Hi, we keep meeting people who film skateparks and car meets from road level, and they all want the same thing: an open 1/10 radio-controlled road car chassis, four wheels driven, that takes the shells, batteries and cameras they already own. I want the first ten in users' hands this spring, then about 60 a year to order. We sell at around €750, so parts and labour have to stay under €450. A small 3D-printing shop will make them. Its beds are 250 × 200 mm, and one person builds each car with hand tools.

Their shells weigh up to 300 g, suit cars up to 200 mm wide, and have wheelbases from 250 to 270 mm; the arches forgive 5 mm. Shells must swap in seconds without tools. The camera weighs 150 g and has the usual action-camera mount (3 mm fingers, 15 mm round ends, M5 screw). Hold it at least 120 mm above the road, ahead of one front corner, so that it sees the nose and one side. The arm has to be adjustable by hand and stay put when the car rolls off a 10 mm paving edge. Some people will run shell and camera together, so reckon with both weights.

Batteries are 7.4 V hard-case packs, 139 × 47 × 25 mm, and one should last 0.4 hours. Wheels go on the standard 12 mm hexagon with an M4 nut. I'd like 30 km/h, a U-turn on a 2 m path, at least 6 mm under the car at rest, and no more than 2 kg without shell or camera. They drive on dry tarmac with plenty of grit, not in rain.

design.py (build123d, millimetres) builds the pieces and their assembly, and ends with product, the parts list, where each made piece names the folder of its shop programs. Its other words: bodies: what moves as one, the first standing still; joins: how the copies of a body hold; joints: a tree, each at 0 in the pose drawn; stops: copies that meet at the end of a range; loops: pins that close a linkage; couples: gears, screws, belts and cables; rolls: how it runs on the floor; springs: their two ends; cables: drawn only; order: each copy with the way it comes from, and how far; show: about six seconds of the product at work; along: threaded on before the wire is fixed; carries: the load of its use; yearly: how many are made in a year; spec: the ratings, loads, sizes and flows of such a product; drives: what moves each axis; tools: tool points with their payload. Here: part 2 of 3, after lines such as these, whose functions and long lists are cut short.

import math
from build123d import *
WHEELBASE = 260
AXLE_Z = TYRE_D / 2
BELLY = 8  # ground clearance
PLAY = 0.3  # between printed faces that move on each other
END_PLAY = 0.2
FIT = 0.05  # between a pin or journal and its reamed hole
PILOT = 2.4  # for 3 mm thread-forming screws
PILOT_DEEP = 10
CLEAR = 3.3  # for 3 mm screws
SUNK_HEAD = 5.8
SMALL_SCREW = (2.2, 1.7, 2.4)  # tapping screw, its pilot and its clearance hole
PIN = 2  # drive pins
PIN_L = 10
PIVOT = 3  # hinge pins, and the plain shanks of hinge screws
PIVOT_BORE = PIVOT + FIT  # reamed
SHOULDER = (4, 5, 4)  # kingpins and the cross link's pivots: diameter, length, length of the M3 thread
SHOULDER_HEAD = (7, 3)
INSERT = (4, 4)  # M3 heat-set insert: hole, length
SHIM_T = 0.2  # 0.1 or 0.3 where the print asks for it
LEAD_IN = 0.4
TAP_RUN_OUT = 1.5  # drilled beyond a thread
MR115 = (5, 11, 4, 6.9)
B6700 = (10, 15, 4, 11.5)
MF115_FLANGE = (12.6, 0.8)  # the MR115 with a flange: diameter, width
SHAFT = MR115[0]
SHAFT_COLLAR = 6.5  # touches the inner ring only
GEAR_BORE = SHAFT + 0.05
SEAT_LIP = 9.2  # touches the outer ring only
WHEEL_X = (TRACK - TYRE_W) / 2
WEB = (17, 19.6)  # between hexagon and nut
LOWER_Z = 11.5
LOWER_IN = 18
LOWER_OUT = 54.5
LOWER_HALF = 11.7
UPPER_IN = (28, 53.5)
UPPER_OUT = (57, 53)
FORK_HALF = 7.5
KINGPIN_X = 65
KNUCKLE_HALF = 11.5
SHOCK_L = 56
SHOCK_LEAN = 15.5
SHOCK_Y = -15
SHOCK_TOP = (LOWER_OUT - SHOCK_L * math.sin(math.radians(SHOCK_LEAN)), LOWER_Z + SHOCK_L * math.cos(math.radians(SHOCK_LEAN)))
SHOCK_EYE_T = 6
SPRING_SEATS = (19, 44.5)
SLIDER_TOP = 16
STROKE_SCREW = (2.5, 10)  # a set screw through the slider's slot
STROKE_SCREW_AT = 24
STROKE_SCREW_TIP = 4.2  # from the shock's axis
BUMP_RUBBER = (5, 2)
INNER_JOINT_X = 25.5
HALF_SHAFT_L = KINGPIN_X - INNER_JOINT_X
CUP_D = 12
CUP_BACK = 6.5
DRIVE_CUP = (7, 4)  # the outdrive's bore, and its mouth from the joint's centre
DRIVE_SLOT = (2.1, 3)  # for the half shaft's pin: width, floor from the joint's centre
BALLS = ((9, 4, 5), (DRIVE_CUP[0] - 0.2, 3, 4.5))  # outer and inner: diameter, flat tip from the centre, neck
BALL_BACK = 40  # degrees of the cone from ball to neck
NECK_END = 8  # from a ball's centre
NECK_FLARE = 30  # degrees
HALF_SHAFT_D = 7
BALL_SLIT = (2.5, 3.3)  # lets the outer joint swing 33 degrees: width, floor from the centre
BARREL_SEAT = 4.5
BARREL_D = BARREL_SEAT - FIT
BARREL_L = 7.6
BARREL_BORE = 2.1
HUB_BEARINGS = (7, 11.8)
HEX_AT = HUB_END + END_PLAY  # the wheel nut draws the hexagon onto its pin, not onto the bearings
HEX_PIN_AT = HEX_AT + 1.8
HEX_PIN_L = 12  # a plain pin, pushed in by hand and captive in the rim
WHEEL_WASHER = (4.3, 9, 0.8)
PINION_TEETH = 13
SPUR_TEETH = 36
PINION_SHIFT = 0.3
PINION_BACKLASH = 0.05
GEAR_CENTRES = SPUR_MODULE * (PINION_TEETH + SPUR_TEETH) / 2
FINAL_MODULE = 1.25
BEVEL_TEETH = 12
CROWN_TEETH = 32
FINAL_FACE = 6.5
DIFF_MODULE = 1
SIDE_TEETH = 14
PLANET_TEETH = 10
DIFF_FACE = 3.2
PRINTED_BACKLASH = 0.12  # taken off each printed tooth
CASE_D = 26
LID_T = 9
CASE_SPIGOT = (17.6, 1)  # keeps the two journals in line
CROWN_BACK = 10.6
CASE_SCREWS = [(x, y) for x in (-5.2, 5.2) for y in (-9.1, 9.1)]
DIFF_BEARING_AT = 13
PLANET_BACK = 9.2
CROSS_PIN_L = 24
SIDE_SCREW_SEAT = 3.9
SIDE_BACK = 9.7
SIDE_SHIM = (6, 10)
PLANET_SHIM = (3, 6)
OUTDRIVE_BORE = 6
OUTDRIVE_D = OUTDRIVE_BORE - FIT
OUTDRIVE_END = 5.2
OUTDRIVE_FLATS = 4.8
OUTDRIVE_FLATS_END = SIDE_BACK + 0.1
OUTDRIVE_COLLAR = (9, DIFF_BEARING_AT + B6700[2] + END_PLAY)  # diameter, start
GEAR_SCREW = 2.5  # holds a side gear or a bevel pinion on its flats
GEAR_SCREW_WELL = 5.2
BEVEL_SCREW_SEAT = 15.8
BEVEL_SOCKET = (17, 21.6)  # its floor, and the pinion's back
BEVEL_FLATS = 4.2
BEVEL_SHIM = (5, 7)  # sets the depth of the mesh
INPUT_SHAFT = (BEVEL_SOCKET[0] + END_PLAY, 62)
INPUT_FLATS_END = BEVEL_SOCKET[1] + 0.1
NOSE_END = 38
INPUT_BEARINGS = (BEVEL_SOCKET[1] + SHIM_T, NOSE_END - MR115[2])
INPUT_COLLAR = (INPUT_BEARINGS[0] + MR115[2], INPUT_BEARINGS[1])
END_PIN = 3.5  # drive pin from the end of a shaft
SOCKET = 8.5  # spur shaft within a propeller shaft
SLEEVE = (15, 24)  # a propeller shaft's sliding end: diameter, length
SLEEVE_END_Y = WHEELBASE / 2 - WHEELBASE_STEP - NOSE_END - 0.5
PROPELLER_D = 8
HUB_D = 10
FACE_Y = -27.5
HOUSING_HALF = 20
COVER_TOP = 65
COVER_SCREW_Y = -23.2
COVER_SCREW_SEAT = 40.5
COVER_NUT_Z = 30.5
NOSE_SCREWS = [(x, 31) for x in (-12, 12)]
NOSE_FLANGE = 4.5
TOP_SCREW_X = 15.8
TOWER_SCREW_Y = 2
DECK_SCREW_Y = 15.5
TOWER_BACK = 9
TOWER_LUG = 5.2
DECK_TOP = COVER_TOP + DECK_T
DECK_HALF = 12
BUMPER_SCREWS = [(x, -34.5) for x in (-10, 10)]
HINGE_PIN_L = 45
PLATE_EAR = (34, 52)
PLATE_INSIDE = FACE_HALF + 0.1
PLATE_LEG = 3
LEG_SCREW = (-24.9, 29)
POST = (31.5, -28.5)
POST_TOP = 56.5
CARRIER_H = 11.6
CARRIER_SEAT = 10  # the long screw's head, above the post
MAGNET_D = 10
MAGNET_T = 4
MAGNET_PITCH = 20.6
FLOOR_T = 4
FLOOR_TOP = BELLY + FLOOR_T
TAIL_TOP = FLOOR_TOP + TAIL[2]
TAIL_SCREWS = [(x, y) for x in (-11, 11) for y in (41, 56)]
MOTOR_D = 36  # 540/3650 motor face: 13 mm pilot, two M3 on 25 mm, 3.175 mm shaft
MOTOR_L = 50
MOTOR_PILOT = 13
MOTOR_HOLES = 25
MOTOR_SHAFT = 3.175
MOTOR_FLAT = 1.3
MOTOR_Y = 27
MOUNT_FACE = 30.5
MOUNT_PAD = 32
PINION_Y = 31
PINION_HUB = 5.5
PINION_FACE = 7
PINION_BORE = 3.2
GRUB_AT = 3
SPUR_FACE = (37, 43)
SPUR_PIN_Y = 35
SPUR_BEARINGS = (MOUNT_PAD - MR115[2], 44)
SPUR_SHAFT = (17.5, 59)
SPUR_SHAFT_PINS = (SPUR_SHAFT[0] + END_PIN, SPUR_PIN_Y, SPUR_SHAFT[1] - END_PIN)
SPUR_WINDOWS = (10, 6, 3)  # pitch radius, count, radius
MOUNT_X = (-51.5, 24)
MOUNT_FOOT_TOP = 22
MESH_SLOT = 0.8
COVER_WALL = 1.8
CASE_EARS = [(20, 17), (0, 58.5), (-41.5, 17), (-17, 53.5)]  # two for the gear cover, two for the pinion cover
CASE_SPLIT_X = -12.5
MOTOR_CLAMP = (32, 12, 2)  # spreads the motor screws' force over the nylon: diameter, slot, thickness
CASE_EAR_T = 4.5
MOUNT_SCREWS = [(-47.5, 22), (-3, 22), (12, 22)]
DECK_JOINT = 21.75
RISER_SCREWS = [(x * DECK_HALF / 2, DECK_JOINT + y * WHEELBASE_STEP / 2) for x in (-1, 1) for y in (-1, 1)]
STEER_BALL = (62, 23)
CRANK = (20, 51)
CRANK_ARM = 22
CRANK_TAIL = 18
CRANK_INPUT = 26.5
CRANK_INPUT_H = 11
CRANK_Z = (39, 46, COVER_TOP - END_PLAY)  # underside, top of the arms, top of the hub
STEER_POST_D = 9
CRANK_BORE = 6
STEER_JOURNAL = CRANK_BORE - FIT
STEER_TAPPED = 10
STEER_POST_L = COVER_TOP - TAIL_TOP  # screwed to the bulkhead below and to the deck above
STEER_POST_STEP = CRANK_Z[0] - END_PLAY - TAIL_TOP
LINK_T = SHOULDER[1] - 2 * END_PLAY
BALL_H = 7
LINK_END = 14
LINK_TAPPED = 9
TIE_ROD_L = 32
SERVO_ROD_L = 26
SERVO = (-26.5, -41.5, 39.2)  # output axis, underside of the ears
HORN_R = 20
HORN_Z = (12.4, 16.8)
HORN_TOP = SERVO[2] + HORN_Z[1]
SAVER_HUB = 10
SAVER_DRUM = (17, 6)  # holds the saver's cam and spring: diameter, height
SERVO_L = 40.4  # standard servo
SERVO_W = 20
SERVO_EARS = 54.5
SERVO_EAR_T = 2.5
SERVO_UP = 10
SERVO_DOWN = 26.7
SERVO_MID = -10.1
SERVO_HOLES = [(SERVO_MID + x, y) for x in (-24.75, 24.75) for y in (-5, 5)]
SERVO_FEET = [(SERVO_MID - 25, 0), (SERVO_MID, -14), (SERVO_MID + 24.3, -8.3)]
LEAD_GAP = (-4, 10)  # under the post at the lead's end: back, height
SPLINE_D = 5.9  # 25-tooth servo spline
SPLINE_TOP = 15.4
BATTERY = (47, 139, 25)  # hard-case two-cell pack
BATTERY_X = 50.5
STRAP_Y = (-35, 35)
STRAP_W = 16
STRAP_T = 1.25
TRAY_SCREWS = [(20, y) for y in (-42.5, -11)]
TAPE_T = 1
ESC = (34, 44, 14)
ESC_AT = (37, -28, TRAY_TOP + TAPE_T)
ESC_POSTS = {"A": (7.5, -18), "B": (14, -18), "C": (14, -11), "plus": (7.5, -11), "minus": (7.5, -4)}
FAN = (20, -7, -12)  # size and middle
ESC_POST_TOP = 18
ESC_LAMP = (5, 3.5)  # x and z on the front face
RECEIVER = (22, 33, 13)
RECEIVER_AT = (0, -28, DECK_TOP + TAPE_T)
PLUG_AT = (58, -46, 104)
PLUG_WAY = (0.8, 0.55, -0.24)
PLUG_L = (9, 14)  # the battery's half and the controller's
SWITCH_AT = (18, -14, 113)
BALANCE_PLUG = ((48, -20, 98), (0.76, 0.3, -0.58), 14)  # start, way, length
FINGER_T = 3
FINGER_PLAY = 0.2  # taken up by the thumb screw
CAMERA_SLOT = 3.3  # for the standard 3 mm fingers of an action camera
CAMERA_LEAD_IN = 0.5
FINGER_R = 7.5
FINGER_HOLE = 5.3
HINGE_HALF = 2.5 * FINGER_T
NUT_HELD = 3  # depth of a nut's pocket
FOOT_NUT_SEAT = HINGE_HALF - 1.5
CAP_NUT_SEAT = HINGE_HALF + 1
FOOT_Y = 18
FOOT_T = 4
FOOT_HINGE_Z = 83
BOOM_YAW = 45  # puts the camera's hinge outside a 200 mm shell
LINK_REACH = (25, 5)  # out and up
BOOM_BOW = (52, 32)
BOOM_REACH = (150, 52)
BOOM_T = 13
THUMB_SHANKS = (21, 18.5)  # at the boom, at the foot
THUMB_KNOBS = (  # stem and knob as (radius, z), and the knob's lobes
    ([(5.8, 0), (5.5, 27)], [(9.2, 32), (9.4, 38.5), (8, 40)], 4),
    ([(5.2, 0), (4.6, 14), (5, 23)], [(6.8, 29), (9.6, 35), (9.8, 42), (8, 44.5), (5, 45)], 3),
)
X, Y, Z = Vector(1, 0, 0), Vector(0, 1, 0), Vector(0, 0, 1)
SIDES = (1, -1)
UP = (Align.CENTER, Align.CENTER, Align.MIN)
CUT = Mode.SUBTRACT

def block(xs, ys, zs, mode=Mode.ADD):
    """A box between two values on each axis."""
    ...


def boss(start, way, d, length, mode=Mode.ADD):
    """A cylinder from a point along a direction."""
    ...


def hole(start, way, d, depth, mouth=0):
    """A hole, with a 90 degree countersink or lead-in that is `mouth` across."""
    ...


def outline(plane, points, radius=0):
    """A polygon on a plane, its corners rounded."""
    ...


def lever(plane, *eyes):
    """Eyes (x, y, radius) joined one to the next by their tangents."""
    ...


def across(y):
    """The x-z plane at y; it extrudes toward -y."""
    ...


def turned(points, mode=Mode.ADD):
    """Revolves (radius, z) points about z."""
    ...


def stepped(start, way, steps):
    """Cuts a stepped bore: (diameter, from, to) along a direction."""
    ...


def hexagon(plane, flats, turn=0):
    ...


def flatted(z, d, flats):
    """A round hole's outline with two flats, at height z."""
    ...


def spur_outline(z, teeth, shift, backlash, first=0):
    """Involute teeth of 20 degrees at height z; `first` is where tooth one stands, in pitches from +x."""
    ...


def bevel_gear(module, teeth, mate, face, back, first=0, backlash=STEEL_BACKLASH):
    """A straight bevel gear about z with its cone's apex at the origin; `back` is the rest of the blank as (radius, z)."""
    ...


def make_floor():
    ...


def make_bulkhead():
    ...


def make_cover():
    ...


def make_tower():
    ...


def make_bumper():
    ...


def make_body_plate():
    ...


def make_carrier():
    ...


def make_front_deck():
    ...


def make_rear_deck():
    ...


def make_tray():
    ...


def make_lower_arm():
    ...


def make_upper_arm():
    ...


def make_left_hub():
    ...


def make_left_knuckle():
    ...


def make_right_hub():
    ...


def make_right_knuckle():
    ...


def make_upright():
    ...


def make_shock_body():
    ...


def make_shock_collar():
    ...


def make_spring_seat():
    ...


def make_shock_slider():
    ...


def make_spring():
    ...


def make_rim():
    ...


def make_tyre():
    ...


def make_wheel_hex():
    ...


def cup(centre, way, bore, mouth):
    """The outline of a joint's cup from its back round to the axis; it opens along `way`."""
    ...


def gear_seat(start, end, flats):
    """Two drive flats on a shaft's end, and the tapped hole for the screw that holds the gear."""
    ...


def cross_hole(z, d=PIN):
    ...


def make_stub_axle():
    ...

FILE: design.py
def make_outdrive():
    journal, (collar, collar_at) = OUTDRIVE_D / 2, OUTDRIVE_COLLAR
    with BuildPart() as outdrive:
        turned([(0, OUTDRIVE_END), (journal - LEAD_IN, OUTDRIVE_END), (journal, OUTDRIVE_END + LEAD_IN), (journal, collar_at), (collar / 2, collar_at),
                (collar / 2, INNER_JOINT_X - CUP_BACK), *cup(INNER_JOINT_X, 1, *DRIVE_CUP)])
        gear_seat(OUTDRIVE_END, OUTDRIVE_FLATS_END, OUTDRIVE_FLATS)
        block((-DRIVE_SLOT[0] / 2, DRIVE_SLOT[0] / 2), (-CUP_D, CUP_D), (INNER_JOINT_X - DRIVE_SLOT[1], INNER_JOINT_X + DRIVE_CUP[1]), CUT)
    return outdrive.part


def make_barrel():
    with BuildPart() as barrel:
        Cylinder(BARREL_D / 2, BARREL_L)
        chamfer(barrel.edges().filter_by(GeomType.CIRCLE), LEAD_IN)
        cross_hole(0, BARREL_BORE)
    return barrel.part


def ball_end(d, tip, neck):
    """One end of a half shaft as (radius, distance from the ball's centre): the tip, the ball's widest point and its end, the neck's two ends, the body."""
    r, back = d / 2, math.radians(BALL_BACK)
    leaves = (r * math.cos(back), r * math.sin(back))
    return [(math.sqrt(r ** 2 - tip ** 2), -tip), (r, 0), leaves, (neck / 2, leaves[1] + (leaves[0] - neck / 2) / math.tan(back)), (neck / 2, NECK_END),
            (HALF_SHAFT_D / 2, NECK_END + (HALF_SHAFT_D - neck) / 2 / math.tan(math.radians(NECK_FLARE)))]


def make_half_shaft():
    outer, inner = ball_end(*BALLS[0]), [(r, HALF_SHAFT_L - z) for r, z in ball_end(*BALLS[1])]
    with BuildPart() as shaft:
        with BuildSketch(Plane.XZ):
            with BuildLine():
                for end in (outer, inner):
                    ThreePointArc(*end[:3])
                Polyline(*outer[2:], *inner[:1:-1])
                Polyline(inner[0], (0, inner[0][1]), (0, outer[0][1]), outer[0])
            make_face()
        revolve(axis=Axis.Z)
        for z, d in ((0, BARREL_SEAT), (HALF_SHAFT_L, PIN)):
            hole((0, -CUP_D / 2, z), Y, d, CUP_D)
        block((-CUP_D, CUP_D), (-BALL_SLIT[0] / 2, BALL_SLIT[0] / 2), (-CUP_D, BALL_SLIT[1]), CUT)
    return shaft.part


# Differentials and final drive; cases and gear rooms are packed with a grease that suits plastics

def case_half(thick, lid):
    """Half of the differential's case along z: its wall, bearing journal, and the rooms for the gears and the cross pin."""
    journal, end = B6700[0] / 2, DIFF_BEARING_AT + B6700[2]
    turned([(0, 0), (CASE_D / 2, 0), (CASE_D / 2, thick), (7, thick), (7, DIFF_BEARING_AT - 0.6), (B6700[3] / 2 - 0.1, DIFF_BEARING_AT - 0.6),
            (B6700[3] / 2 - 0.1, DIFF_BEARING_AT), (journal, DIFF_BEARING_AT), (journal, end - LEAD_IN), (journal - LEAD_IN, end), (0, end)])
    if lid:
        boss((0, 0, 0), -Z, *CASE_SPIGOT)
    else:
        hole((0, 0, 0), Z, *[size + END_PLAY for size in CASE_SPIGOT])
    side, planet = (back + SHIM_T + FIT for back in (SIDE_BACK, PLANET_BACK))
    stepped((0, 0, 0), Z, [(16, -CASE_SPIGOT[1], 7.1), (HUB_D + 0.6, 0, side), (OUTDRIVE_BORE, 0, end)])
    stepped((0, 0, 0), X, [(12.4, -planet, planet), (PIVOT_BORE, -CROSS_PIN_L / 2 - END_PLAY, CROSS_PIN_L / 2 + END_PLAY)])


def make_crown_case():
    crown = bevel_gear(FINAL_MODULE, CROWN_TEETH, BEVEL_TEETH, FINAL_FACE, [(18.5, CROWN_BACK)], 0.5, PRINTED_BACKLASH)
    with BuildPart() as case:
        add(crown)
        case_half(CROWN_BACK, lid=False)
        with Locations(*CASE_SCREWS):
            hole((0, 0, 0), Z, SMALL_SCREW[1], CROWN_BACK)
    return case.part


def make_case_lid():
    with BuildPart() as lid:
        case_half(LID_T, lid=True)
        with Locations(*CASE_SCREWS):
            hole((0, 0, 0), Z, SMALL_SCREW[2], LID_T)
    return lid.part


def make_side_gear():
    teeth = bevel_gear(DIFF_MODULE, SIDE_TEETH, PLANET_TEETH, DIFF_FACE, [(5.6, 6.7), (HUB_D / 2, 6.7), (HUB_D / 2, SIDE_BACK)], 0.5)
    with BuildPart() as gear:
        add(teeth)
        extrude(flatted(OUTDRIVE_END, OUTDRIVE_BORE, OUTDRIVE_FLATS), SIDE_BACK, mode=CUT)
        stepped((0, 0, 0), Z, [(GEAR_SCREW_WELL, 0, SIDE_SCREW_SEAT), (GEAR_SCREW + 0.2, 0, SIDE_BACK)])
    return gear.part


def make_planet():
    teeth = bevel_gear(DIFF_MODULE, PLANET_TEETH, SIDE_TEETH, DIFF_FACE, [(3.7, PLANET_BACK)])
    with BuildPart() as planet:
        add(teeth)
        Hole(PIVOT_BORE / 2)
    return planet.part


def make_bevel_pinion():
    (floor, back), hub = BEVEL_SOCKET, BEVEL_SHIM[1] / 2
    teeth = bevel_gear(FINAL_MODULE, BEVEL_TEETH, CROWN_TEETH, FINAL_FACE, [(5.4, back - 0.5), (hub, back - 0.5), (hub, back)])
    with BuildPart() as pinion:
        add(teeth)
        extrude(flatted(floor, SHAFT + 0.02, BEVEL_FLATS), back, mode=CUT)
        stepped((0, 0, 0), Z, [(GEAR_SCREW_WELL, 0, BEVEL_SCREW_SEAT), (GEAR_SCREW + 0.2, 0, back)])
    return pinion.part


def make_input_shaft():
    (start, end), r = INPUT_SHAFT, SHAFT / 2
    with BuildPart() as shaft:
        turned([(0, start), (r - LEAD_IN, start), (r, start + LEAD_IN), (r, INPUT_COLLAR[0]), (SHAFT_COLLAR / 2, INPUT_COLLAR[0]), (SHAFT_COLLAR / 2, INPUT_COLLAR[1]),
                (r, INPUT_COLLAR[1]), (r, end - LEAD_IN), (r - LEAD_IN, end), (0, end)])
        gear_seat(start, INPUT_FLATS_END, BEVEL_FLATS)
        cross_hole(end - END_PIN)
    return shaft.part


# Centre drive

def make_spur_shaft():
    with BuildPart() as shaft:
        boss((0, 0, SPUR_SHAFT[0]), Z, SHAFT, SPUR_SHAFT[1] - SPUR_SHAFT[0])
        chamfer(shaft.edges().filter_by(GeomType.CIRCLE), LEAD_IN)
        for z in SPUR_SHAFT_PINS:
            cross_hole(z)
    return shaft.part


def make_spur_gear():
    teeth = spur_outline(0, SPUR_TEETH, -PINION_SHIFT, PRINTED_BACKLASH, 0.5)
    with BuildPart() as gear:
        boss((0, 0, MOUNT_PAD + 0.6), Z, HUB_D, SPUR_FACE[0] - MOUNT_PAD)
        boss((0, 0, MOUNT_PAD), Z, SHAFT_COLLAR + 0.3, SPUR_BEARINGS[1] - MOUNT_PAD)
        hole((0, 0, MOUNT_PAD), Z, GEAR_BORE, SPUR_BEARINGS[1] - MOUNT_PAD)
        cross_hole(SPUR_PIN_Y)
        with BuildSketch(Plane.XY.offset(SPUR_FACE[0])):
            add(teeth)
            Circle(SHAFT_COLLAR / 2, mode=CUT)
            with PolarLocations(*SPUR_WINDOWS[:2]):
                Circle(SPUR_WINDOWS[2], mode=CUT)
        extrude(amount=SPUR_FACE[1] - SPUR_FACE[0])
    return gear.part


def make_motor_pinion():
    with BuildPart() as pinion:
        extrude(spur_outline(PINION_HUB, PINION_TEETH, PINION_SHIFT, PINION_BACKLASH), PINION_FACE, dir=Z)
        turned([(0, 0), (HUB_D / 2 - 0.2, 0), (HUB_D / 2, 0.2), (HUB_D / 2, PINION_HUB), (0, PINION_HUB)])
        Hole(PINION_BORE / 2)
        hole((0, 0, GRUB_AT), -X, 3, HUB_D)
    return pinion.part


def propeller_shaft(length):
    """Pinned to the spur shaft at z = 0. In the far end the input shaft slides, its pin in two keyways, as the wheelbase is set."""
    hub, rod, (sleeve, reach) = HUB_D / 2, PROPELLER_D / 2, (SLEEVE[0] / 2, SLEEVE[1])
    with BuildPart() as shaft:
        boss((0, 0, 0), Z, PROPELLER_D, length)
        turned([(0, 0), (hub - LEAD_IN, 0), (hub, LEAD_IN), (hub, SOCKET + 2.5), (rod, SOCKET + 5.5), (0, SOCKET + 5.5)])
        turned([(0, length - reach - sleeve + rod), (rod, length - reach - sleeve + rod), (sleeve, length - reach), (sleeve, length - LEAD_IN), (sleeve - LEAD_IN, length), (0, length)])
        hole((0, 0, 0), Z, SHAFT + 0.2, SOCKET + 1.5, SHAFT + 1)
        cross_hole(SOCKET - END_PIN)
        hole((0, 0, length), -Z, SHAFT + 0.4, reach, SHAFT + 1.4)
        block((-PIN_L / 2 - PLAY, PIN_L / 2 + PLAY), (-(PIN + PLAY) / 2, (PIN + PLAY) / 2), (length - reach + END_PIN - PIN, length), CUT)
    return shaft.part


def make_front_shaft():
    return propeller_shaft(SLEEVE_END_Y + SPUR_SHAFT[0] + SOCKET)


def make_rear_shaft():
    return propeller_shaft(SLEEVE_END_Y - SPUR_SHAFT[1] + SOCKET)


def gear_outline(y, grow):
    """Round the spur and the motor's pinion and screws, `grow` larger than the room they need."""
    with BuildSketch(across(y)) as sketch:
        for x, r in ((0, 19.6), (-GEAR_CENTRES, 16.6)):
            with Locations((x, AXLE_Z)):
                Circle(r + grow)
    return sketch.sketch


def make_motor_mount():
    back, (right, left) = MOTOR_Y - 10, MOUNT_X
    with BuildPart() as mount:
        extrude(outline(across(MOUNT_FACE), [(right, FLOOR_TOP), (left, FLOOR_TOP), (left, 38), (DECK_HALF, 56), (DECK_HALF, COVER_TOP), (-DECK_HALF, COVER_TOP), (-38, 49), (-44, 38), (right, MOUNT_FOOT_TOP)]),
                MOUNT_FACE - MOTOR_Y, dir=-Y)
        block(MOUNT_X, (back, MOUNT_FACE), (FLOOR_TOP, MOUNT_FOOT_TOP))
        block((-DECK_HALF, DECK_HALF), (2 * DECK_JOINT - MOUNT_FACE, MOUNT_FACE), (COVER_TOP - 10, COVER_TOP))
        boss((CASE_EARS[3][0], MOUNT_FACE, CASE_EARS[3][1]), -Y, 7, 10)
        extrude(gear_outline(MOUNT_PAD, -0.15), MOUNT_PAD - MOUNT_FACE, dir=-Y)  # register for the gear cover
        hole((-GEAR_CENTRES, MOTOR_Y, AXLE_Z), -Y, MOTOR_D + 1.4, 20)
        with BuildSketch(across(MOUNT_PAD)):  # slots set the mesh
            with Locations((-GEAR_CENTRES, AXLE_Z)):
                SlotCenterToCenter(MESH_SLOT, MOTOR_PILOT + 0.2)
                with Locations((0, MOTOR_HOLES / 2), (0, -MOTOR_HOLES / 2)):
                    SlotCenterToCenter(MESH_SLOT, CLEAR)
        extrude(amount=MOUNT_PAD - MOTOR_Y, dir=-Y, mode=CUT)
        hole((0, MOUNT_PAD, AXLE_Z), -Y, MR115[1], MR115[2], MR115[1] + 2 * LEAD_IN)
        hole((0, MOUNT_PAD, AXLE_Z), -Y, SEAT_LIP, MOUNT_PAD - MOTOR_Y)
        for x, z in CASE_EARS:
            hole((x, MOUNT_FACE, z), -Y, PILOT, 8.5)
        for x, y in MOUNT_SCREWS:
            hole((x, y, FLOOR_TOP), Z, PILOT, PILOT_DEEP)
        for x, y in RISER_SCREWS:
            hole((x, y, COVER_TOP), -Z, PILOT, PILOT_DEEP)
    return mount.part


def make_motor_clamp():
    d, slot, thick = MOTOR_CLAMP
    with BuildPart() as clamp:
        with BuildSketch():
            Circle(d / 2)
            with Locations((0, -d / 2)):  # open toward the pinion's grub screw
                SlotCenterToCenter(d, slot, rotation=90, mode=CUT)
            with GridLocations(MOTOR_HOLES, 0, 2, 1):
                Circle(CLEAR / 2, mode=CUT)
        extrude(amount=thick)
    return clamp.part


def gear_shell(ears, side):
    """One side of the shell round spur and pinion, with its two ears."""
    roof = SPUR_BEARINGS[1] + 1
    extrude(gear_outline(roof + COVER_WALL, COVER_WALL), roof + COVER_WALL - MOUNT_FACE, dir=-Y)
    for x, z in ears:
        inward = Vector(CASE_SPLIT_X - x, 0, AXLE_Z - z).normalized() * 5
        extrude(lever(across(MOUNT_FACE + CASE_EAR_T), (x, z, 3.6), (x + inward.X, z + inward.Z, 5)), CASE_EAR_T, dir=-Y)
        hole((x, MOUNT_FACE, z), Y, CLEAR, CASE_EAR_T)
    extrude(gear_outline(roof, 0), roof - MOUNT_FACE, dir=-Y, mode=CUT)
    split(bisect_by=Plane.XY.offset(FLOOR_TOP + PLAY))
    split(bisect_by=Plane((CASE_SPLIT_X + side * PLAY / 2, 0, 0), z_dir=X * side))


def make_gear_cover():
    seat = (0, SPUR_BEARINGS[1], AXLE_Z)
    with BuildPart() as cover:
        gear_shell(CASE_EARS[:2], 1)
        boss(seat, Y, 15.5, MR115[2] + 1.5)
        hole(seat, Y, MR115[1], MR115[2] + PLAY, MR115[1] + 2 * LEAD_IN)
        hole(seat, Y, SEAT_LIP, 6)
    return cover.part


def make_pinion_cover():
    """Comes off alone, for the mesh, the grub screw and the motor's screws."""
    with BuildPart() as cover:
        gear_shell(CASE_EARS[2:], -1)
    return cover.part


# Steering

def make_steering_post():
    foot, journal = STEER_POST_D / 2, STEER_JOURNAL / 2
    with BuildPart() as post:
        turned([(0, 0), (foot - LEAD_IN, 0), (foot, LEAD_IN), (foot, STEER_POST_STEP), (journal, STEER_POST_STEP), (journal, STEER_POST_L - LEAD_IN), (journal - LEAD_IN, STEER_POST_L), (0, STEER_POST_L)])
        for z, way in ((0, Z), (STEER_POST_L, -Z)):
            hole((0, 0, z), way, 3, STEER_TAPPED)
            hole((0, 0, z), way, 2.5, STEER_TAPPED + TAP_RUN_OUT)
    return post.part


def bellcrank(with_input):
    low, top, hub = CRANK_Z
    with BuildPart() as crank:
        extrude(lever(Plane.XY.offset(low), (0, -CRANK_ARM, 3.8), (0, 0, 5), (0, CRANK_TAIL, 4.4)), top - low)
        boss((0, 0, low), Z, 11, hub - low)
        if with_input:
            extrude(lever(Plane.XY.offset(low), (0, 0, 5), (-CRANK_INPUT, 0, 4.6)), CRANK_INPUT_H)
            with Locations((-CRANK_INPUT, 0, low + CRANK_INPUT_H)):
                Cone(4.6, 3.6, HORN_TOP - low - CRANK_INPUT_H, align=UP)
            hole((-CRANK_INPUT, 0, HORN_TOP), -Z, PILOT, 9)
        hole((0, 0, low), Z, CRANK_BORE, hub - low, CRANK_BORE + 1)
        hole((0, -CRANK_ARM, low), Z, PILOT, top - low)
        hole((0, CRANK_TAIL, top), -Z, INSERT[0], INSERT[1] + 1.5)
    return crank.part


def make_idler_crank():
    return bellcrank(False)


def make_servo_crank():
    return bellcrank(True)


def make_cross_link():
    with BuildPart() as link:
        with BuildSketch():
            SlotCenterToCenter(2 * CRANK[0], 7)
            with GridLocations(2 * CRANK[0], 0, 2, 1):
                Circle(4.8)
                Circle((SHOULDER[0] + FIT) / 2, mode=CUT)
        extrude(amount=LINK_T)
    return link.part


def make_servo_mount():
    foot, half = FLOOR_TOP - SERVO[2], SERVO_EARS / 2 + 1
    with BuildPart() as mount:
        block((SERVO_MID - half, SERVO_MID + half), (-SERVO_W / 2 - 2.5, SERVO_W / 2 - 1), (foot, 0))
        block((SERVO_MID - 6, SERVO_MID + 6), (SERVO_FEET[1][1] - 3.5, 0), (foot, foot + 10))
        block((SERVO_MID - SERVO_L / 2 - 0.25, SERVO_MID + SERVO_L / 2 + 0.25), (-SERVO_W / 2 - 0.25, SERVO_W), (foot, 0), CUT)
        block((0, half), (LEAD_GAP[0], SERVO_W), (foot, foot + LEAD_GAP[1]), CUT)  # the servo slides in from the open side, and its lead through this gap
        for x, y in SERVO_HOLES:
            hole((x, y, 0), -Z, PILOT, 9)
        for x, y in SERVO_FEET:
            hole((x, y, foot), Z, PILOT, PILOT_DEEP)
    return mount.part


# Camera boom; the link and the boom each have their first hinge on x through the origin and reach toward -y

def fingers(at, toward, count):
    """Two or three hinge fingers round the point `at` (y, z), rooted toward another point."""
    way = (Vector(0, *toward) - Vector(0, *at)).normalized() * (FINGER_R + 1.5)
    for k in range(count):
        middle = (2 * k - count + 1) * FINGER_T
        plane = Plane((middle, *at), x_dir=way, z_dir=X)
        with BuildSketch(plane) as finger:
            Circle(FINGER_R)
            Rectangle(way.length, 2 * FINGER_R - 2, align=(Align.MIN, Align.CENTER))
            Circle(FINGER_HOLE / 2, mode=CUT)
        extrude(finger.sketch, (FINGER_T - FINGER_PLAY * (count == 2)) / 2, both=True)


def camera_fork(at, toward):
    """Three thinner fingers with chamfered rims, whose slots take a bought camera."""
    way = (Vector(0, *toward) - Vector(0, *at)).normalized() * (FINGER_R + 1.5)
    thick = 2 * (HINGE_HALF - CAMERA_SLOT) / 3
    with BuildPart() as finger:
        Cylinder(FINGER_R, thick)
        chamfer(finger.edges().filter_by(GeomType.CIRCLE), CAMERA_LEAD_IN)
        Box(way.length, 2 * FINGER_R - 2, thick, align=(Align.MIN, Align.CENTER, Align.CENTER))
        Hole(FINGER_HOLE / 2)
    return [Location(Plane((k * (thick + CAMERA_SLOT), *at), x_dir=way, z_dir=X)) * finger.part for k in (-1, 0, 1)]


def nut_boss(at, side, seat):
    """The pocket that keeps the thumb screw's nut from turning; the nut bears `seat` from the hinge's middle."""
    face = Vector(side * HINGE_HALF, *at)
    boss(face, X * side, 13, seat + NUT_HELD - HINGE_HALF)
    extrude(hexagon(Plane((side * seat, *at), x_dir=Y, z_dir=X * side), 8.2), NUT_HELD, mode=CUT)
    hole(face, X * side, FINGER_HOLE, NUT_HELD)


def make_boom_foot():
    rise = FOOT_HINGE_Z - DECK_TOP
    with BuildPart() as fork:
        fingers((0, rise), (0, 0), 3)
        block((-HINGE_HALF, HINGE_HALF), (-FINGER_R + 1, FINGER_R - 1), (0, rise - FINGER_R - 0.5))
        nut_boss((0, rise), -1, FOOT_NUT_SEAT)
    with BuildPart() as foot:
        with BuildSketch():
            RectangleRounded(2 * HOUSING_HALF + 2, 22, 4)
        extrude(amount=FOOT_T)
        add(fork.part, rotation=(0, 0, BOOM_YAW))
        for s in SIDES:
            hole((s * TOP_SCREW_X, DECK_SCREW_Y - FOOT_Y, FOOT_T), -Z, CLEAR, FOOT_T, SUNK_HEAD)
    return foot.part


def make_boom_link():
    far = (-LINK_REACH[0], LINK_REACH[1])
    with BuildPart() as link:
        fingers((0, 0), far, 2)
        fingers(far, (0, 0), 3)
        with Locations(Plane((0, far[0] / 2, far[1] / 2), x_dir=X, z_dir=(0, *far))):
            Box(2 * HINGE_HALF, 2 * FINGER_R - 2, math.hypot(*far) - 2 * FINGER_R - 1)
        nut_boss(far, 1, CAP_NUT_SEAT)
    return link.part


def make_boom():
    bow, far = (-BOOM_BOW[0], BOOM_BOW[1]), (-BOOM_REACH[0], BOOM_REACH[1])
    spine = Edge.make_three_point_arc((0, 0, 0), (0, *bow), (0, *far))
    first, last = (FINGER_R + 0.6) / spine.length, 1 - (FINGER_R + 0.6) / spine.length
    fork = camera_fork(far, ((spine @ last).Y, (spine @ last).Z))
    with BuildPart() as boom:
        with BuildSketch(Plane(spine @ first, x_dir=X, z_dir=spine % first)) as section:
            Rectangle(2 * HINGE_HALF, BOOM_T)
            chamfer(section.vertices(), 1)
        sweep(path=spine.trim(first, last))
        fingers((0, 0), ((spine @ first).Y, (spine @ first).Z), 2)
        add(fork)
        nut_boss(far, 1, CAP_NUT_SEAT)
    return boom.part


# Bought parts, drawn to their sizes

HEADS = {  # (radius, z) from the top of the head down to the shank
    "button": lambda d: [(0, 0.55 * d), (0.4 * d, 0.55 * d), (0.75 * d, 0.36 * d), (0.95 * d, 0.08 * d), (0.95 * d, 0), (d / 2, 0)],
    "cap": lambda d: [(0, d), (0.9 * d - 0.25, d), (d - 0.25, 0.9 * d), (d - 0.25, 0), (d / 2, 0)],
    "pan": lambda d: [(0, 0.8 * d), (0.65 * d, 0.8 * d), (0.95 * d, 0.5 * d), (0.95 * d, 0), (d / 2, 0)],
    "flange": lambda d: [(0, 2.4), (2, 2.4), (2.7, 1.6), (2.7, 0.7), (3.8, 0.7), (3.8, 0), (d / 2, 0)],
    "sunk": lambda d: [(0, 0), (SUNK_HEAD / 2, 0), (d / 2, (d - SUNK_HEAD) / 2)],
    "iso sunk": lambda d: [(0, 0), (1.12 * d, 0), (d / 2, -0.62 * d)],
    "none": lambda d: [(0, 0), (d / 2, 0)],
}


def make_screw(head, length, d=3):
    top = HEADS[head](d)
    with BuildPart() as screw:
        turned([*top, (d / 2, 0.12 * d - length), (0.38 * d, -length), (0, -length)])
        extrude(hexagon(Plane.XY.offset(top[0][1]), d * (0.5 if head == "none" else 0.67)), -0.4 * d, mode=CUT)
    return screw.part


def make_shoulder_screw():
    (d, length, thread), (head, high) = SHOULDER, SHOULDER_HEAD
    with BuildPart() as screw:
        turned([(0, length + high), (head / 2 - 0.3, length + high), (head / 2, length + high - 0.3), (head / 2, length), (d / 2, length), (d / 2, 0), (1.5, 0), (1.5, 0.4 - thread), (1.1, -thread), (0, -thread)])
        extrude(hexagon(Plane.XY.offset(length + high), 2), -1.5, mode=CUT)
    return screw.part


def make_insert():
    with BuildPart() as insert:
        boss((0, 0, 0), -Z, *INSERT)
        Hole(1.5)
    return insert.part


def make_bump_rubber():
    d, high = BUMP_RUBBER
    with BuildPart() as rubber:
        turned([(0, 0), (d / 2, 0), (0.42 * d, -high), (0, -high)])
    return rubber.part


def make_nut(d, flats, high, collar=0, dome=False):
    with BuildPart() as nut:
        extrude(hexagon(Plane.XY, flats), high)
        if collar:
            boss((0, 0, high), Z, 0.95 * flats, collar)
            fillet(nut.faces().sort_by(Axis.Z)[-1].edges(), 0.4 * flats if dome else 0.5)
        hole((0, 0, 0), Z, d, high + collar - 1.2 * dome)
    return nut.part


def make_pin(d, length):
    with BuildPart() as pin:
        Cylinder(d / 2, length, align=UP)
        chamfer(pin.edges().filter_by(GeomType.CIRCLE), 0.1 * d)
    return pin.part


def make_spring_pin():
    with BuildPart() as pin:
        Cylinder(PIN / 2, PIN_L, align=UP)
        chamfer(pin.edges().filter_by(GeomType.CIRCLE), 0.2)
        Hole(PIN / 2 - 0.4)
        block((-0.12, 0.12), (-PIN, 0), (0, PIN_L), CUT)
    return pin.part


def make_rod(length):
    with BuildPart() as rod:
        boss((0, 0, 0), -Z, 3, length)
    return rod.part


def make_ring(bore, outside, width):
    with BuildPart() as ring:
        Cylinder(outside / 2, width, align=UP)
        Hole(bore / 2)
    return ring.part


def make_inner_ring(size):
    return make_ring(size[0], size[3], size[2])


def make_outer_ring(size):
    return make_ring(size[3] + 0.1, size[1], size[2])


def make_flanged_ring():
    flange, wide = MF115_FLANGE
    with BuildPart() as ring:
        Cylinder(MR115[1] / 2, MR115[2], align=UP)
        boss((0, 0, MR115[2]), -Z, flange, wide)
        Hole((MR115[3] + 0.1) / 2)
    return ring.part

def make_magnet():
    with BuildPart() as magnet:
        Cylinder(MAGNET_D / 2, MAGNET_T, align=UP)
        fillet(magnet.edges().filter_by(GeomType.CIRCLE), 0.4)
        hole((0, 0, MAGNET_T), -Z, CLEAR, MAGNET_T, SUNK_HEAD)
    return magnet.part


def make_link_ball():
    with BuildPart() as ball:
        Sphere(2.9)
        Cylinder(2, BALL_H)
        boss((0, 0, -BALL_H / 2), Z, 5.5, 0.7)
        Hole(1.5 + 0.05)
    return ball.part


def make_link_end():
    with BuildPart() as end:
        Cylinder(4.5, 3)
        with Locations(Plane((3.4, 0, 0), z_dir=X)):
            Cone(1.5, 2.8, 2.6, align=UP)
        boss((6, 0, 0), X, 5.6, LINK_END - 6)
        block((3, 6), (-2.6, 2.6), (-1.5, 1.5))
        Sphere(2.93, mode=CUT)
        hole((LINK_END, 0, 0), -X, 3, LINK_TAPPED)
    return end.part


def make_motor_can():
    r = MOTOR_D / 2
    with BuildPart() as can:
        ribs = [(x, -z - dz) for z in range(10, 40, 4) for x, dz in ((r, 0), (r - 1, 0), (r - 1, 1.5), (r, 1.5))]
        turned([(0, 1.5), (MOTOR_PILOT / 2, 1.5), (MOTOR_PILOT / 2, 0), (r - 0.8, 0), (r, -0.8), *ribs, (r, 1 - MOTOR_L), (r - 1, -MOTOR_L), (0, -MOTOR_L)])
        block((r - 3, r + 2), (-7, 7), (1.5 - MOTOR_L, 7.5 - MOTOR_L))  # lead outlet
        stepped((0, 0, 0), Z, [(MOTOR_SHAFT + 0.1, 3 - MOTOR_L, 2), (17.6, 9 - MOTOR_L, -7)])
        for s in SIDES:
            hole((s * MOTOR_HOLES / 2, 0, 0), -Z, 3, 6)
    return can.part


def make_motor_rotor():
    with BuildPart() as rotor:
        boss((0, 0, 3.2 - MOTOR_L), Z, MOTOR_SHAFT, MOTOR_L + 12.8)
        boss((0, 0, 9.2 - MOTOR_L), Z, 16.8, MOTOR_L - 16.4)
        block((-2, 2), (-MOTOR_FLAT, -2), (3, 16), CUT)
    return rotor.part


def make_servo_case():
    with BuildPart() as case:
        block((SERVO_MID - SERVO_L / 2, SERVO_MID + SERVO_L / 2), (-SERVO_W / 2, SERVO_W / 2), (-SERVO_DOWN, SERVO_UP))
        fillet(case.edges().filter_by(Axis.Z), 1)
        with BuildSketch():
            with Locations((SERVO_MID, 0)):
                RectangleRounded(SERVO_EARS, SERVO_W, 1.6)
            with Locations(*SERVO_HOLES):
                Circle(2.2, mode=CUT)
        extrude(amount=SERVO_EAR_T)
        for x, d in ((0, 13), (-8, 10)):
            boss((x, 0, SERVO_UP), Z, d, 1.6)
        hole((0, 0, SERVO_UP + 1.6), -Z, SPLINE_D + 0.4, 2)
    return case.part


def make_servo_output():
    with BuildPart() as output:
        boss((0, 0, SERVO_UP - 0.4), Z, SPLINE_D, SPLINE_TOP - SERVO_UP + 0.4)
        with Locations((0, 0, SPLINE_TOP - 1.7)):
            with PolarLocations(SPLINE_D / 2, 25):
                Box(0.6, 0.3, 3.4, mode=CUT)
        hole((0, 0, SPLINE_TOP), -Z, 3, 5.2)
    return output.part


def make_saver_hub():
    with BuildPart() as hub:
        boss((0, 0, HORN_Z[0]), Z, SAVER_HUB, HORN_Z[1] - HORN_Z[0])
        boss((0, 0, HORN_Z[1]), Z, *SAVER_DRUM)
        chamfer(hub.faces().sort_by(Axis.Z)[-1].edges(), 0.6)
        with BuildSketch(Plane.XY.offset(HORN_Z[0])):
            Circle(SPLINE_D / 2 + 0.02)
            with PolarLocations(SPLINE_D / 2, 25):
                Rectangle(0.5, 0.24, mode=CUT)
        extrude(amount=SPLINE_TOP - HORN_Z[0], mode=CUT)
        stepped((0, 0, 0), Z, [(3.2, SPLINE_TOP, HORN_Z[1]), (6.4, HORN_Z[1], HORN_Z[1] + SAVER_DRUM[1])])
    return hub.part


def make_saver_arm():
    with BuildPart() as arm:
        extrude(lever(Plane.XY.offset(HORN_Z[0]), (0, 0, SAVER_DRUM[0] / 2), (-HORN_R, 0, 3.4)), HORN_Z[1] - HORN_Z[0])
        hole((0, 0, HORN_Z[1]), -Z, SAVER_HUB + FIT, 6)
        hole((-HORN_R, 0, HORN_Z[1]), -Z, 3, 6)
    return arm.part


def make_case(size, radius):
    """A plain box with rounded upright corners: battery, receiver, foam tape."""
    with BuildPart() as case:
        with BuildSketch():
            RectangleRounded(size[0], size[1], radius)
        extrude(amount=size[2])
    return case.part


def make_controller():
    with BuildPart() as esc:
        add(make_case(ESC, 3))
        with Locations((*FAN[1:], ESC[2])), GridLocations(4, 0, 5, 1):  # heat sink
            Box(1.4, FAN[0] - 1, 5, align=UP)
        with BuildSketch(Plane.XY.offset(ESC[2] + 5)):  # fan
            with Locations(FAN[1:]):
                RectangleRounded(FAN[0], FAN[0], 2.5)
                Circle(9, mode=CUT)
                Circle(4.5)
                with PolarLocations(6.7, 7):
                    Rectangle(6, 1.4, rotation=25)
        extrude(amount=8)
        for x, y in ESC_POSTS.values():
            boss((x, y, ESC[2]), Z, 5, ESC_POST_TOP - ESC[2])
        boss((ESC_LAMP[0], -ESC[1] / 2, ESC_LAMP[1]), -Y, 2, 0.6)  # status lamp
    return esc.part


def make_receiver():
    with BuildPart() as receiver:
        add(make_case(RECEIVER, 2))
        block((-9, 9), (-15, -6), (RECEIVER[2] - 4, RECEIVER[2]), CUT)  # bay of the channel pins
        for x in (-5, 5):
            block((x - 1.3, x + 1.3), (-14.5, -6.5), (RECEIVER[2] - 4, RECEIVER[2] + 3))  # plugs of channels 1 and 2
    return receiver.part


def make_strap():
    wide, high = BATTERY[0], FLOOR_T - STRAP_T + BATTERY[2]
    with BuildPart() as strap:
        with BuildSketch(Plane.XZ):
            Rectangle(wide + 2 * STRAP_T, high + 2 * STRAP_T)
            Rectangle(wide, high, mode=CUT)
        extrude(amount=STRAP_W / 2, both=True)
    return strap.part


def make_plug(way, length):
    # A housing of the T plug; its contacts are listed with the cables
    with BuildPart() as plug:
        with BuildSketch(Plane.XY.offset(way * 0.3)):
            RectangleRounded(14, 8.5, 1.5)
        extrude(amount=way * (length - 0.3))
    return plug.part


def make_switch():
    with BuildPart() as switch:
        add(make_case((9, 10, 9), 1))
        block((-1.5, 1.5), (-3, 0), (9, 11))  # slider
    return switch.part


def make_thumb_screw(flared):
    stem, knob, lobes = THUMB_KNOBS[flared]
    with BuildPart() as screw:
        with BuildSketch(Plane.XY.offset(stem[-1][1])):
            Circle(stem[-1][0] + 1.2)
            with PolarLocations(3.5, lobes, start_angle=25):
                SlotOverall(13, 6.5)
        extrude(amount=knob[-1][1] - stem[-1][1])
        turned([(0, stem[-1][1]), stem[-1], *knob, (0, knob[-1][1])], Mode.INTERSECT)
        turned([(0, 0), *stem, (0, stem[-1][1])])
        boss((0, 0, 0), -Z, 5, THUMB_SHANKS[flared])
    return screw.part


# Where the copies stand

AXLES = (Location((0, -WHEELBASE / 2, 0)), Location((0, WHEELBASE / 2, 0), (0, 0, 180)))
FRONT = AXLES[0]
CORNERS = [(axle, side) for axle in AXLES for side in SIDES]  # front left, front right, rear right, rear left
SHOCK_UP = (-math.sin(math.radians(SHOCK_LEAN)), 0, math.cos(math.radians(SHOCK_LEAN)))
BOOM_FRAME = FRONT * Location((0, FOOT_Y, FOOT_HINGE_Z), (0, 0, BOOM_YAW))
BOOM_HINGES = (BOOM_FRAME, BOOM_FRAME * Location((0, -LINK_REACH[0], LINK_REACH[1])))
CAMERA_HINGE = BOOM_HINGES[1] * Location((0, -BOOM_REACH[0], BOOM_REACH[1]))
SERVO_FRAME = Location(SERVO)
TIE_Z = CRANK_Z[1] + BALL_H / 2
DRAG_Z = HORN_TOP + BALL_H / 2


def place(at, way=Z, x_dir=None):
    """A piece's origin at a point, with its z along `way`."""
    way = Vector(way)
    return Location(Plane(at, x_dir=x_dir or (Z if abs(way.X) > 0.99 else X), z_dir=way))


def cornered(x, y, z, way=Z, x_dir=None, corners=CORNERS):
    """The same place at each corner, mirrored from left to right."""
    flip = lambda v, s: Vector(s * Vector(v).X, Vector(v).Y, Vector(v).Z)
    return [axle * place((s * x, y, z), flip(way, s), x_dir and flip(x_dir, s)) for axle, s in corners]


def on_axles(*places):
    return [axle * p for axle in AXLES for p in places]


def on_shocks(down):
    """Along each shock, `down` from its upper eye; y stays the axle's."""
    return [axle * Location((s * SHOCK_TOP[0], SHOCK_Y, SHOCK_TOP[1]), (0, -s * SHOCK_LEAN, 0)) * Location((0, 0, -down)) for axle, s in CORNERS]


def through_shaft(y):
    return place((-PIN_L / 2, y, AXLE_Z), X)


def point(frame, *at):
    return (frame * Location(at)).position


def heading(frame, way):
    return point(frame, *way) - frame.position


PLUG_FRAME = place(PLUG_AT, PLUG_WAY, Vector(PLUG_WAY).cross(Z.cross(Vector(PLUG_WAY))))

# The two tie rods and the servo's link, from ball to ball
LINKS = [(point(FRONT, s * CRANK[0], CRANK[1] - CRANK_ARM, TIE_Z), point(FRONT, s * STEER_BALL[0], STEER_BALL[1], TIE_Z)) for s in SIDES]
LINKS.append((Vector(SERVO[0] - HORN_R, SERVO[1], DRAG_Z), point(FRONT, -CRANK[0] - CRANK_INPUT, CRANK[1], DRAG_Z)))
LINK_BALLS = [ball for link in LINKS for ball in link]

if __name__ == "__main__":
    sunk10, sunk12, sunk16 = (make_screw("sunk", n) for n in (10, 12, 16))
    pan12, pan14, flange10 = make_screw("pan", 12), make_screw("pan", 14), make_screw("flange", 10)
    button = {n: make_screw("button", n) for n in (6, 12, 16, 20, 25, 35)}
    gear_screw, shoulder_screw, insert = make_screw("button", 6, GEAR_SCREW), make_shoulder_screw(), make_insert()
    lock_nut, dowel, spring_pin = make_nut(3, 5.5, 2.4, 1.6), make_pin(PIN, PIN_L), make_spring_pin()
    inner5, outer5, inner10, outer10 = (ring(size) for size in (MR115, B6700) for ring in (make_inner_ring, make_outer_ring))
    hub_bearings = [p for pair in zip(*[cornered(KINGPIN_X + x, 0, AXLE_Z, X) for x in HUB_BEARINGS]) for p in pair]
    input_bearings = on_axles(place((0, INPUT_BEARINGS[0], AXLE_Z), Y), place((0, NOSE_END, AXLE_Z), -Y))
    spur_bearings = [place((0, y, AXLE_Z), Y) for y in SPUR_BEARINGS]
    diff_bearings = cornered(DIFF_BEARING_AT, 0, AXLE_Z, X)
    posts = [axle * Location((s * POST[0], POST[1], POST_TOP)) for axle, s in CORNERS]
    magnets = [p * Location((s * MAGNET_PITCH / 2, 0, CARRIER_H)) for p in posts for s in SIDES]
    cranks = [FRONT * Location((s * CRANK[0], CRANK[1], 0)) for s in SIDES]
    crank_tails = [p * Location((0, CRANK_TAIL, CRANK_Z[1])) for p in cranks]
    kingpins = [FRONT * place((s * KINGPIN_X, 0, AXLE_Z + up * KNUCKLE_HALF), Z * up) for s in SIDES for up in SIDES]
    boom_screws = (BOOM_HINGES[1], CAMERA_HINGE)
    motor = place((-GEAR_CENTRES, MOTOR_Y, AXLE_Z), Y, Z)
    motor_clamp = motor * Location((0, 0, MOUNT_PAD - MOTOR_Y))
    on_rod = lambda a, b, length: place((a + b) / 2 + (b - a).normalized() * length / 2, b - a, Z)

    def copies(piece, places):
        return [p * piece for p in places]

    assembly = Compound(children=[
        Location() * make_floor(),  # Floor-1
        *copies(make_bulkhead(), AXLES),  # Bulkhead
        *copies(sunk10, on_axles(*[place((x, y, BELLY), -Z) for x, y in TAIL_SCREWS])),  # Floor screw
        *copies(make_cover(), AXLES),  # Differential cover
        *copies(make_screw("cap", 12), on_axles(place((0, COVER_SCREW_Y, COVER_SCREW_SEAT)))),  # Cover bolt
        *copies(make_nut(3, 5.5, 2.4), on_axles(place((0, COVER_SCREW_Y, COVER_NUT_Z), Z, Y))),  # Cover nut
        *copies(sunk12, on_axles(*[place((x, y, AXLE_Z + NOSE_FLANGE)) for x, y in NOSE_SCREWS])),  # Cover screw
        *copies(make_tower(), AXLES),  # Shock tower
        *copies(sunk12, cornered(TOP_SCREW_X, TOWER_SCREW_Y, DECK_TOP)),  # Tower screw
        *copies(make_bumper(), AXLES),  # Bumper
        *copies(sunk10, on_axles(*[place((x, y, BELLY), -Z) for x, y in BUMPER_SCREWS])),  # Bumper screw
        *copies(make_body_plate(), AXLES),  # Body mount plate
        *copies(make_screw("pan", 13, SMALL_SCREW[0]), cornered(PLATE_INSIDE + PLATE_LEG, *LEG_SCREW, X)),  # Plate screw
        *copies(make_carrier(), posts),  # Magnet carrier
        *copies(make_screw("cap", 45, 2.5), cornered(*POST, POST_TOP + CARRIER_SEAT)),  # Carrier bolt
        *copies(make_nut(2.5, 5, 2), cornered(*POST, PLATE_EAR[0] + 0.2, Z, Y)),  # Carrier nut
        *copies(make_magnet(), magnets),  # Body magnet
        *copies(sunk10, [p * Location((0, 0, MAGNET_T)) for p in magnets]),  # Magnet screw
        AXLES[0] * make_front_deck(),  # Front deck-1
        AXLES[1] * make_rear_deck(),  # Rear deck-1
        *copies(sunk12, [*[place((x, y, DECK_TOP)) for x, y in RISER_SCREWS], *cornered(TOP_SCREW_X, DECK_SCREW_Y, DECK_TOP, corners=CORNERS[2:])]),  # Deck screw

        *copies(make_lower_arm(), [axle * Location((s * LOWER_IN, 0, LOWER_Z), (0, 90 - 90 * s, 0)) for axle, s in CORNERS]),  # Lower wishbone
        *copies(make_pin(PIVOT, HINGE_PIN_L), cornered(LOWER_IN, FACE_Y + END_PLAY, LOWER_Z, Y)),  # Hinge pin
        *copies(make_upper_arm(), cornered(UPPER_IN[0], 0, UPPER_IN[1], Z, X)),  # Upper arm
        *copies(button[25], cornered(UPPER_IN[0], -LOWER_HALF, UPPER_IN[1], -Y)),  # Upper inner bolt
        *copies(lock_nut, cornered(UPPER_IN[0], TOWER_BACK, UPPER_IN[1], Y)),  # Upper inner nut
        *copies(button[20], cornered(UPPER_OUT[0], -FORK_HALF, UPPER_OUT[1], -Y)),  # Upper outer bolt
        *copies(lock_nut, cornered(UPPER_OUT[0], FORK_HALF, UPPER_OUT[1], Y, Z)),  # Upper outer nut
        *copies(button[35], cornered(LOWER_OUT, SHOCK_Y - SHOCK_EYE_T / 2 - END_PLAY, LOWER_Z, -Y)),  # Lower outer bolt
        *copies(lock_nut, cornered(LOWER_OUT, LOWER_HALF, LOWER_Z, Y, Z)),  # Lower outer nut
        FRONT * make_left_hub(),  # Left hub carrier-1
        FRONT * make_right_hub(),  # Right hub carrier-1
        FRONT * make_left_knuckle(),  # Left knuckle-1
        FRONT * make_right_knuckle(),  # Right knuckle-1
        *copies(insert, kingpins),  # Kingpin insert
        *copies(shoulder_screw, kingpins),  # Kingpin with nylon patch
        *copies(make_upright(), cornered(0, 0, 0, Z, X, CORNERS[2:])),  # Rear upright
        *copies(make_shock_body(), on_shocks(0)),  # Shock body
        *copies(make_shock_collar(), on_shocks(0)),  # Preload collar
        *copies(make_spring_seat(), on_shocks(0)),  # Spring seat
        *copies(make_spring(), on_shocks(SPRING_SEATS[1])),  # Spring
        *copies(make_shock_slider(), on_shocks(SHOCK_L)),  # Shock slider
        *copies(make_bump_rubber(), [p * place((0, 0, 0), -Z) for p in on_shocks(SLIDER_TOP)]),  # Bump rubber
        *copies(make_screw("none", *STROKE_SCREW[::-1]), [p * place((0, STROKE_SCREW[1] - STROKE_SCREW_TIP, 0), Y) for p in on_shocks(STROKE_SCREW_AT)]),  # Stroke screw
        *copies(button[16], cornered(SHOCK_TOP[0], TOWER_LUG - LOWER_HALF, SHOCK_TOP[1], Y)),  # Shock bolt
        *copies(lock_nut, cornered(SHOCK_TOP[0], SHOCK_Y - SHOCK_EYE_T / 2 - END_PLAY, SHOCK_TOP[1], -Y)),  # Shock nut

        *copies(make_rim(), cornered(WHEEL_X, 0, AXLE_Z, X)),  # Rim
        *copies(make_tyre(), cornered(WHEEL_X, 0, AXLE_Z, X)),  # Tyre
        *copies(make_ring(*WHEEL_WASHER), cornered(WHEEL_X + WEB[1], 0, AXLE_Z, X)),  # Wheel washer
        *copies(make_nut(4, 7, 3.2, 1.8), cornered(WHEEL_X + WEB[1] + WHEEL_WASHER[2], 0, AXLE_Z, X)),  # Wheel nut
        *copies(make_wheel_hex(), cornered(KINGPIN_X + HEX_AT, 0, AXLE_Z, X)),  # Wheel hexagon
        *copies(make_pin(PIN, HEX_PIN_L), cornered(KINGPIN_X + HEX_PIN_AT, 0, AXLE_Z - HEX_PIN_L / 2)),  # Wheel pin
        *copies(make_stub_axle(), cornered(KINGPIN_X, 0, AXLE_Z, X)),  # Stub axle
        *copies(inner5, hub_bearings),  # Hub bearing inner ring
        *copies(outer5, hub_bearings),  # Hub bearing outer ring
        *copies(make_half_shaft(), cornered(KINGPIN_X, 0, AXLE_Z, -X)),  # Half shaft
        *copies(make_barrel(), cornered(KINGPIN_X, 0, AXLE_Z, Y, Z)),  # Joint barrel
        *copies(make_pin(PIN, CUP_D), cornered(KINGPIN_X, 0, AXLE_Z - CUP_D / 2)),  # Joint pin
        *copies(make_pin(PIN, CUP_D), cornered(INNER_JOINT_X, -CUP_D / 2, AXLE_Z, Y)),  # Half shaft pin

        *copies(make_outdrive(), cornered(0, 0, AXLE_Z, X)),  # Outdrive
        *copies(make_side_gear(), cornered(0, 0, AXLE_Z, X)),  # Side gear
        *copies(gear_screw, cornered(SIDE_SCREW_SEAT, 0, AXLE_Z, -X)),  # Side gear screw with thread lock
        *copies(make_ring(*SIDE_SHIM, SHIM_T), cornered(SIDE_BACK, 0, AXLE_Z, X)),  # Side gear shim
        *copies(make_planet(), on_axles(place((0, 0, AXLE_Z), Z), place((0, 0, AXLE_Z), -Z))),  # Planet gear
        *copies(make_ring(*PLANET_SHIM, SHIM_T), on_axles(*[place((0, 0, AXLE_Z + up * PLANET_BACK), Z * up) for up in SIDES])),  # Planet shim
        *copies(make_pin(PIVOT, CROSS_PIN_L), on_axles(place((0, 0, AXLE_Z - CROSS_PIN_L / 2)))),  # Cross pin
        *copies(make_crown_case(), on_axles(place((0, 0, AXLE_Z), X))),  # Crown gear case
        *copies(make_case_lid(), on_axles(place((0, 0, AXLE_Z), -X))),  # Case lid
        *copies(make_screw("pan", 16, SMALL_SCREW[0]), on_axles(*[place((-LID_T, y, AXLE_Z + x), -X) for x, y in CASE_SCREWS])),  # Case screw
        *copies(inner10, diff_bearings),  # Differential bearing inner ring
        *copies(outer10, diff_bearings),  # Differential bearing outer ring
        *copies(make_bevel_pinion(), on_axles(place((0, 0, AXLE_Z), Y))),  # Bevel pinion
        *copies(gear_screw, on_axles(place((0, BEVEL_SCREW_SEAT, AXLE_Z), -Y))),  # Pinion screw with thread lock
        *copies(make_ring(*BEVEL_SHIM, SHIM_T), on_axles(place((0, BEVEL_SOCKET[1], AXLE_Z), Y))),  # Pinion shim
        *copies(make_input_shaft(), on_axles(place((0, 0, AXLE_Z), Y))),  # Input shaft
        *copies(inner5, input_bearings),  # Input bearing inner ring
        *copies(make_flanged_ring(), input_bearings),  # Input bearing outer ring
        through_shaft(SPUR_PIN_Y) * spring_pin,  # Gear pin-1
        *copies(dowel, on_axles(through_shaft(INPUT_SHAFT[1] - END_PIN))),  # Drive pin
        *copies(spring_pin, map(through_shaft, SPUR_SHAFT_PINS[::2])),  # Coupling pin
        place((0, SPUR_SHAFT[0] + SOCKET, AXLE_Z), -Y) * make_front_shaft(),  # Front propeller shaft-1
        place((0, SPUR_SHAFT[1] - SOCKET, AXLE_Z), Y) * make_rear_shaft(),  # Rear propeller shaft-1
        place((0, 0, AXLE_Z), Y) * make_spur_shaft(),  # Spur shaft-1
        place((0, 0, AXLE_Z), Y) * make_spur_gear(),  # Spur gear-1
        *copies(inner5, spur_bearings),  # Spur bearing inner ring
        *copies(outer5, spur_bearings),  # Spur bearing outer ring
        Location() * make_motor_mount(),  # Motor mount-1
        *copies(sunk12, [place((x, y, BELLY), -Z) for x, y in MOUNT_SCREWS]),  # Mount screw
        Location() * make_gear_cover(),  # Gear cover-1
        Location() * make_pinion_cover(),  # Pinion cover-1
        *copies(pan12, [place((x, MOUNT_FACE + CASE_EAR_T, z), Y) for x, z in CASE_EARS]),  # Gear cover screw
        motor * make_motor_can(),  # Motor stator-1
        motor * make_motor_rotor(),  # Motor rotor-1
        motor_clamp * make_motor_clamp(),  # Motor clamp plate-1
        *copies(button[12], [motor_clamp * Location((s * MOTOR_HOLES / 2, 0, MOTOR_CLAMP[2])) for s in SIDES]),  # Motor screw with thread lock
        place((-GEAR_CENTRES, PINION_Y, AXLE_Z), Y) * make_motor_pinion(),  # Motor pinion-1
        place((-GEAR_CENTRES - MOTOR_FLAT - 3, PINION_Y + GRUB_AT, AXLE_Z), -X) * make_screw("none", 3),  # Grub screw with thread lock-1

        *copies(make_steering_post(), [p * Location((0, 0, TAIL_TOP)) for p in cranks]),  # Steering post
        *copies(make_screw("iso sunk", 12), [p * place(Z * z - way * 0.1, way) for z, way in ((FLOOR_TOP, -Z), (DECK_TOP, Z)) for p in cranks]),  # Post screw with nylon patch
        cranks[0] * make_idler_crank(),  # Idler bellcrank-1
        cranks[1] * make_servo_crank(),  # Servo bellcrank-1
        FRONT * Location((0, CRANK[1] + CRANK_TAIL, CRANK_Z[1] + END_PLAY)) * make_cross_link(),  # Cross link-1
        *copies(insert, crank_tails),  # Crank insert
        *copies(shoulder_screw, crank_tails),  # Cross link screw with nylon patch
        *copies(make_link_ball(), [Location(ball) for ball in LINK_BALLS]),  # Link ball
        *copies(make_link_end(), [place(a, Z, b - a) for link in LINKS for a, b in (link, link[::-1])]),  # Link end
        *copies(make_nut(3, 5.5, 1.5), [place(a + (b - a).normalized() * LINK_END, b - a, Z) for link in LINKS for a, b in (link, link[::-1])]),  # Link nut
        *copies(make_rod(TIE_ROD_L), [on_rod(*link, TIE_ROD_L) for link in LINKS[:2]]),  # Tie rod
        on_rod(*LINKS[2], SERVO_ROD_L) * make_rod(SERVO_ROD_L),  # Servo rod-1
        *copies(pan14, [Location(ball + Z * BALL_H / 2) for ball in LINK_BALLS[:4] + LINK_BALLS[5:]]),  # Ball screw
        Location(LINK_BALLS[4] + Z * BALL_H / 2) * button[12],  # Horn ball screw with thread lock-1
        SERVO_FRAME * make_servo_mount(),  # Servo mount-1
        *copies(sunk12, [place((SERVO[0] + x, SERVO[1] + y, BELLY), -Z) for x, y in SERVO_FEET]),  # Servo mount screw
        SERVO_FRAME * make_servo_case(),  # Servo case-1
        SERVO_FRAME * make_servo_output(),  # Servo output-1
        SERVO_FRAME * make_saver_hub(),  # Servo saver hub-1
        SERVO_FRAME * make_saver_arm(),  # Servo saver arm-1
        SERVO_FRAME * Location((0, 0, HORN_Z[1])) * button[6],  # Horn screw with thread lock-1
        *copies(flange10, [SERVO_FRAME * Location((x, y, SERVO_EAR_T)) for x, y in SERVO_HOLES]),  # Servo screw

        Location((BATTERY_X, 0, FLOOR_TOP)) * make_case(BATTERY, 2),  # Battery-1
        *copies(make_strap(), [Location((BATTERY_X, y, (BELLY + STRAP_T + FLOOR_TOP + BATTERY[2]) / 2)) for y in STRAP_Y]),  # Battery strap
        Location() * make_tray(),  # Controller tray-1
        *copies(sunk12, [place((x, y, BELLY), -Z) for x, y in TRAY_SCREWS]),  # Tray screw
        Location(Vector(ESC_AT) - Z * TAPE_T) * make_case((30, 38, TAPE_T), 2),  # Controller tape-1
        Location(ESC_AT) * make_controller(),  # Speed controller-1
        Location(Vector(RECEIVER_AT) - Z * TAPE_T) * make_case((20, 28, TAPE_T), 2),  # Receiver tape-1
        Location(RECEIVER_AT) * make_receiver(),  # Receiver-1
        PLUG_FRAME * make_plug(1, PLUG_L[0]),  # Battery plug-1
        PLUG_FRAME * make_plug(-1, PLUG_L[1]),  # Controller plug-1
        Location(SWITCH_AT) * make_switch(),  # Controller switch-1
        place(*BALANCE_PLUG[:2], Y.cross(Vector(BALANCE_PLUG[1]))) * make_case((8, 4.5, BALANCE_PLUG[2]), 0.6),  # Balance plug-1

        FRONT * Location((0, FOOT_Y, DECK_TOP)) * make_boom_foot(),  # Boom foot-1
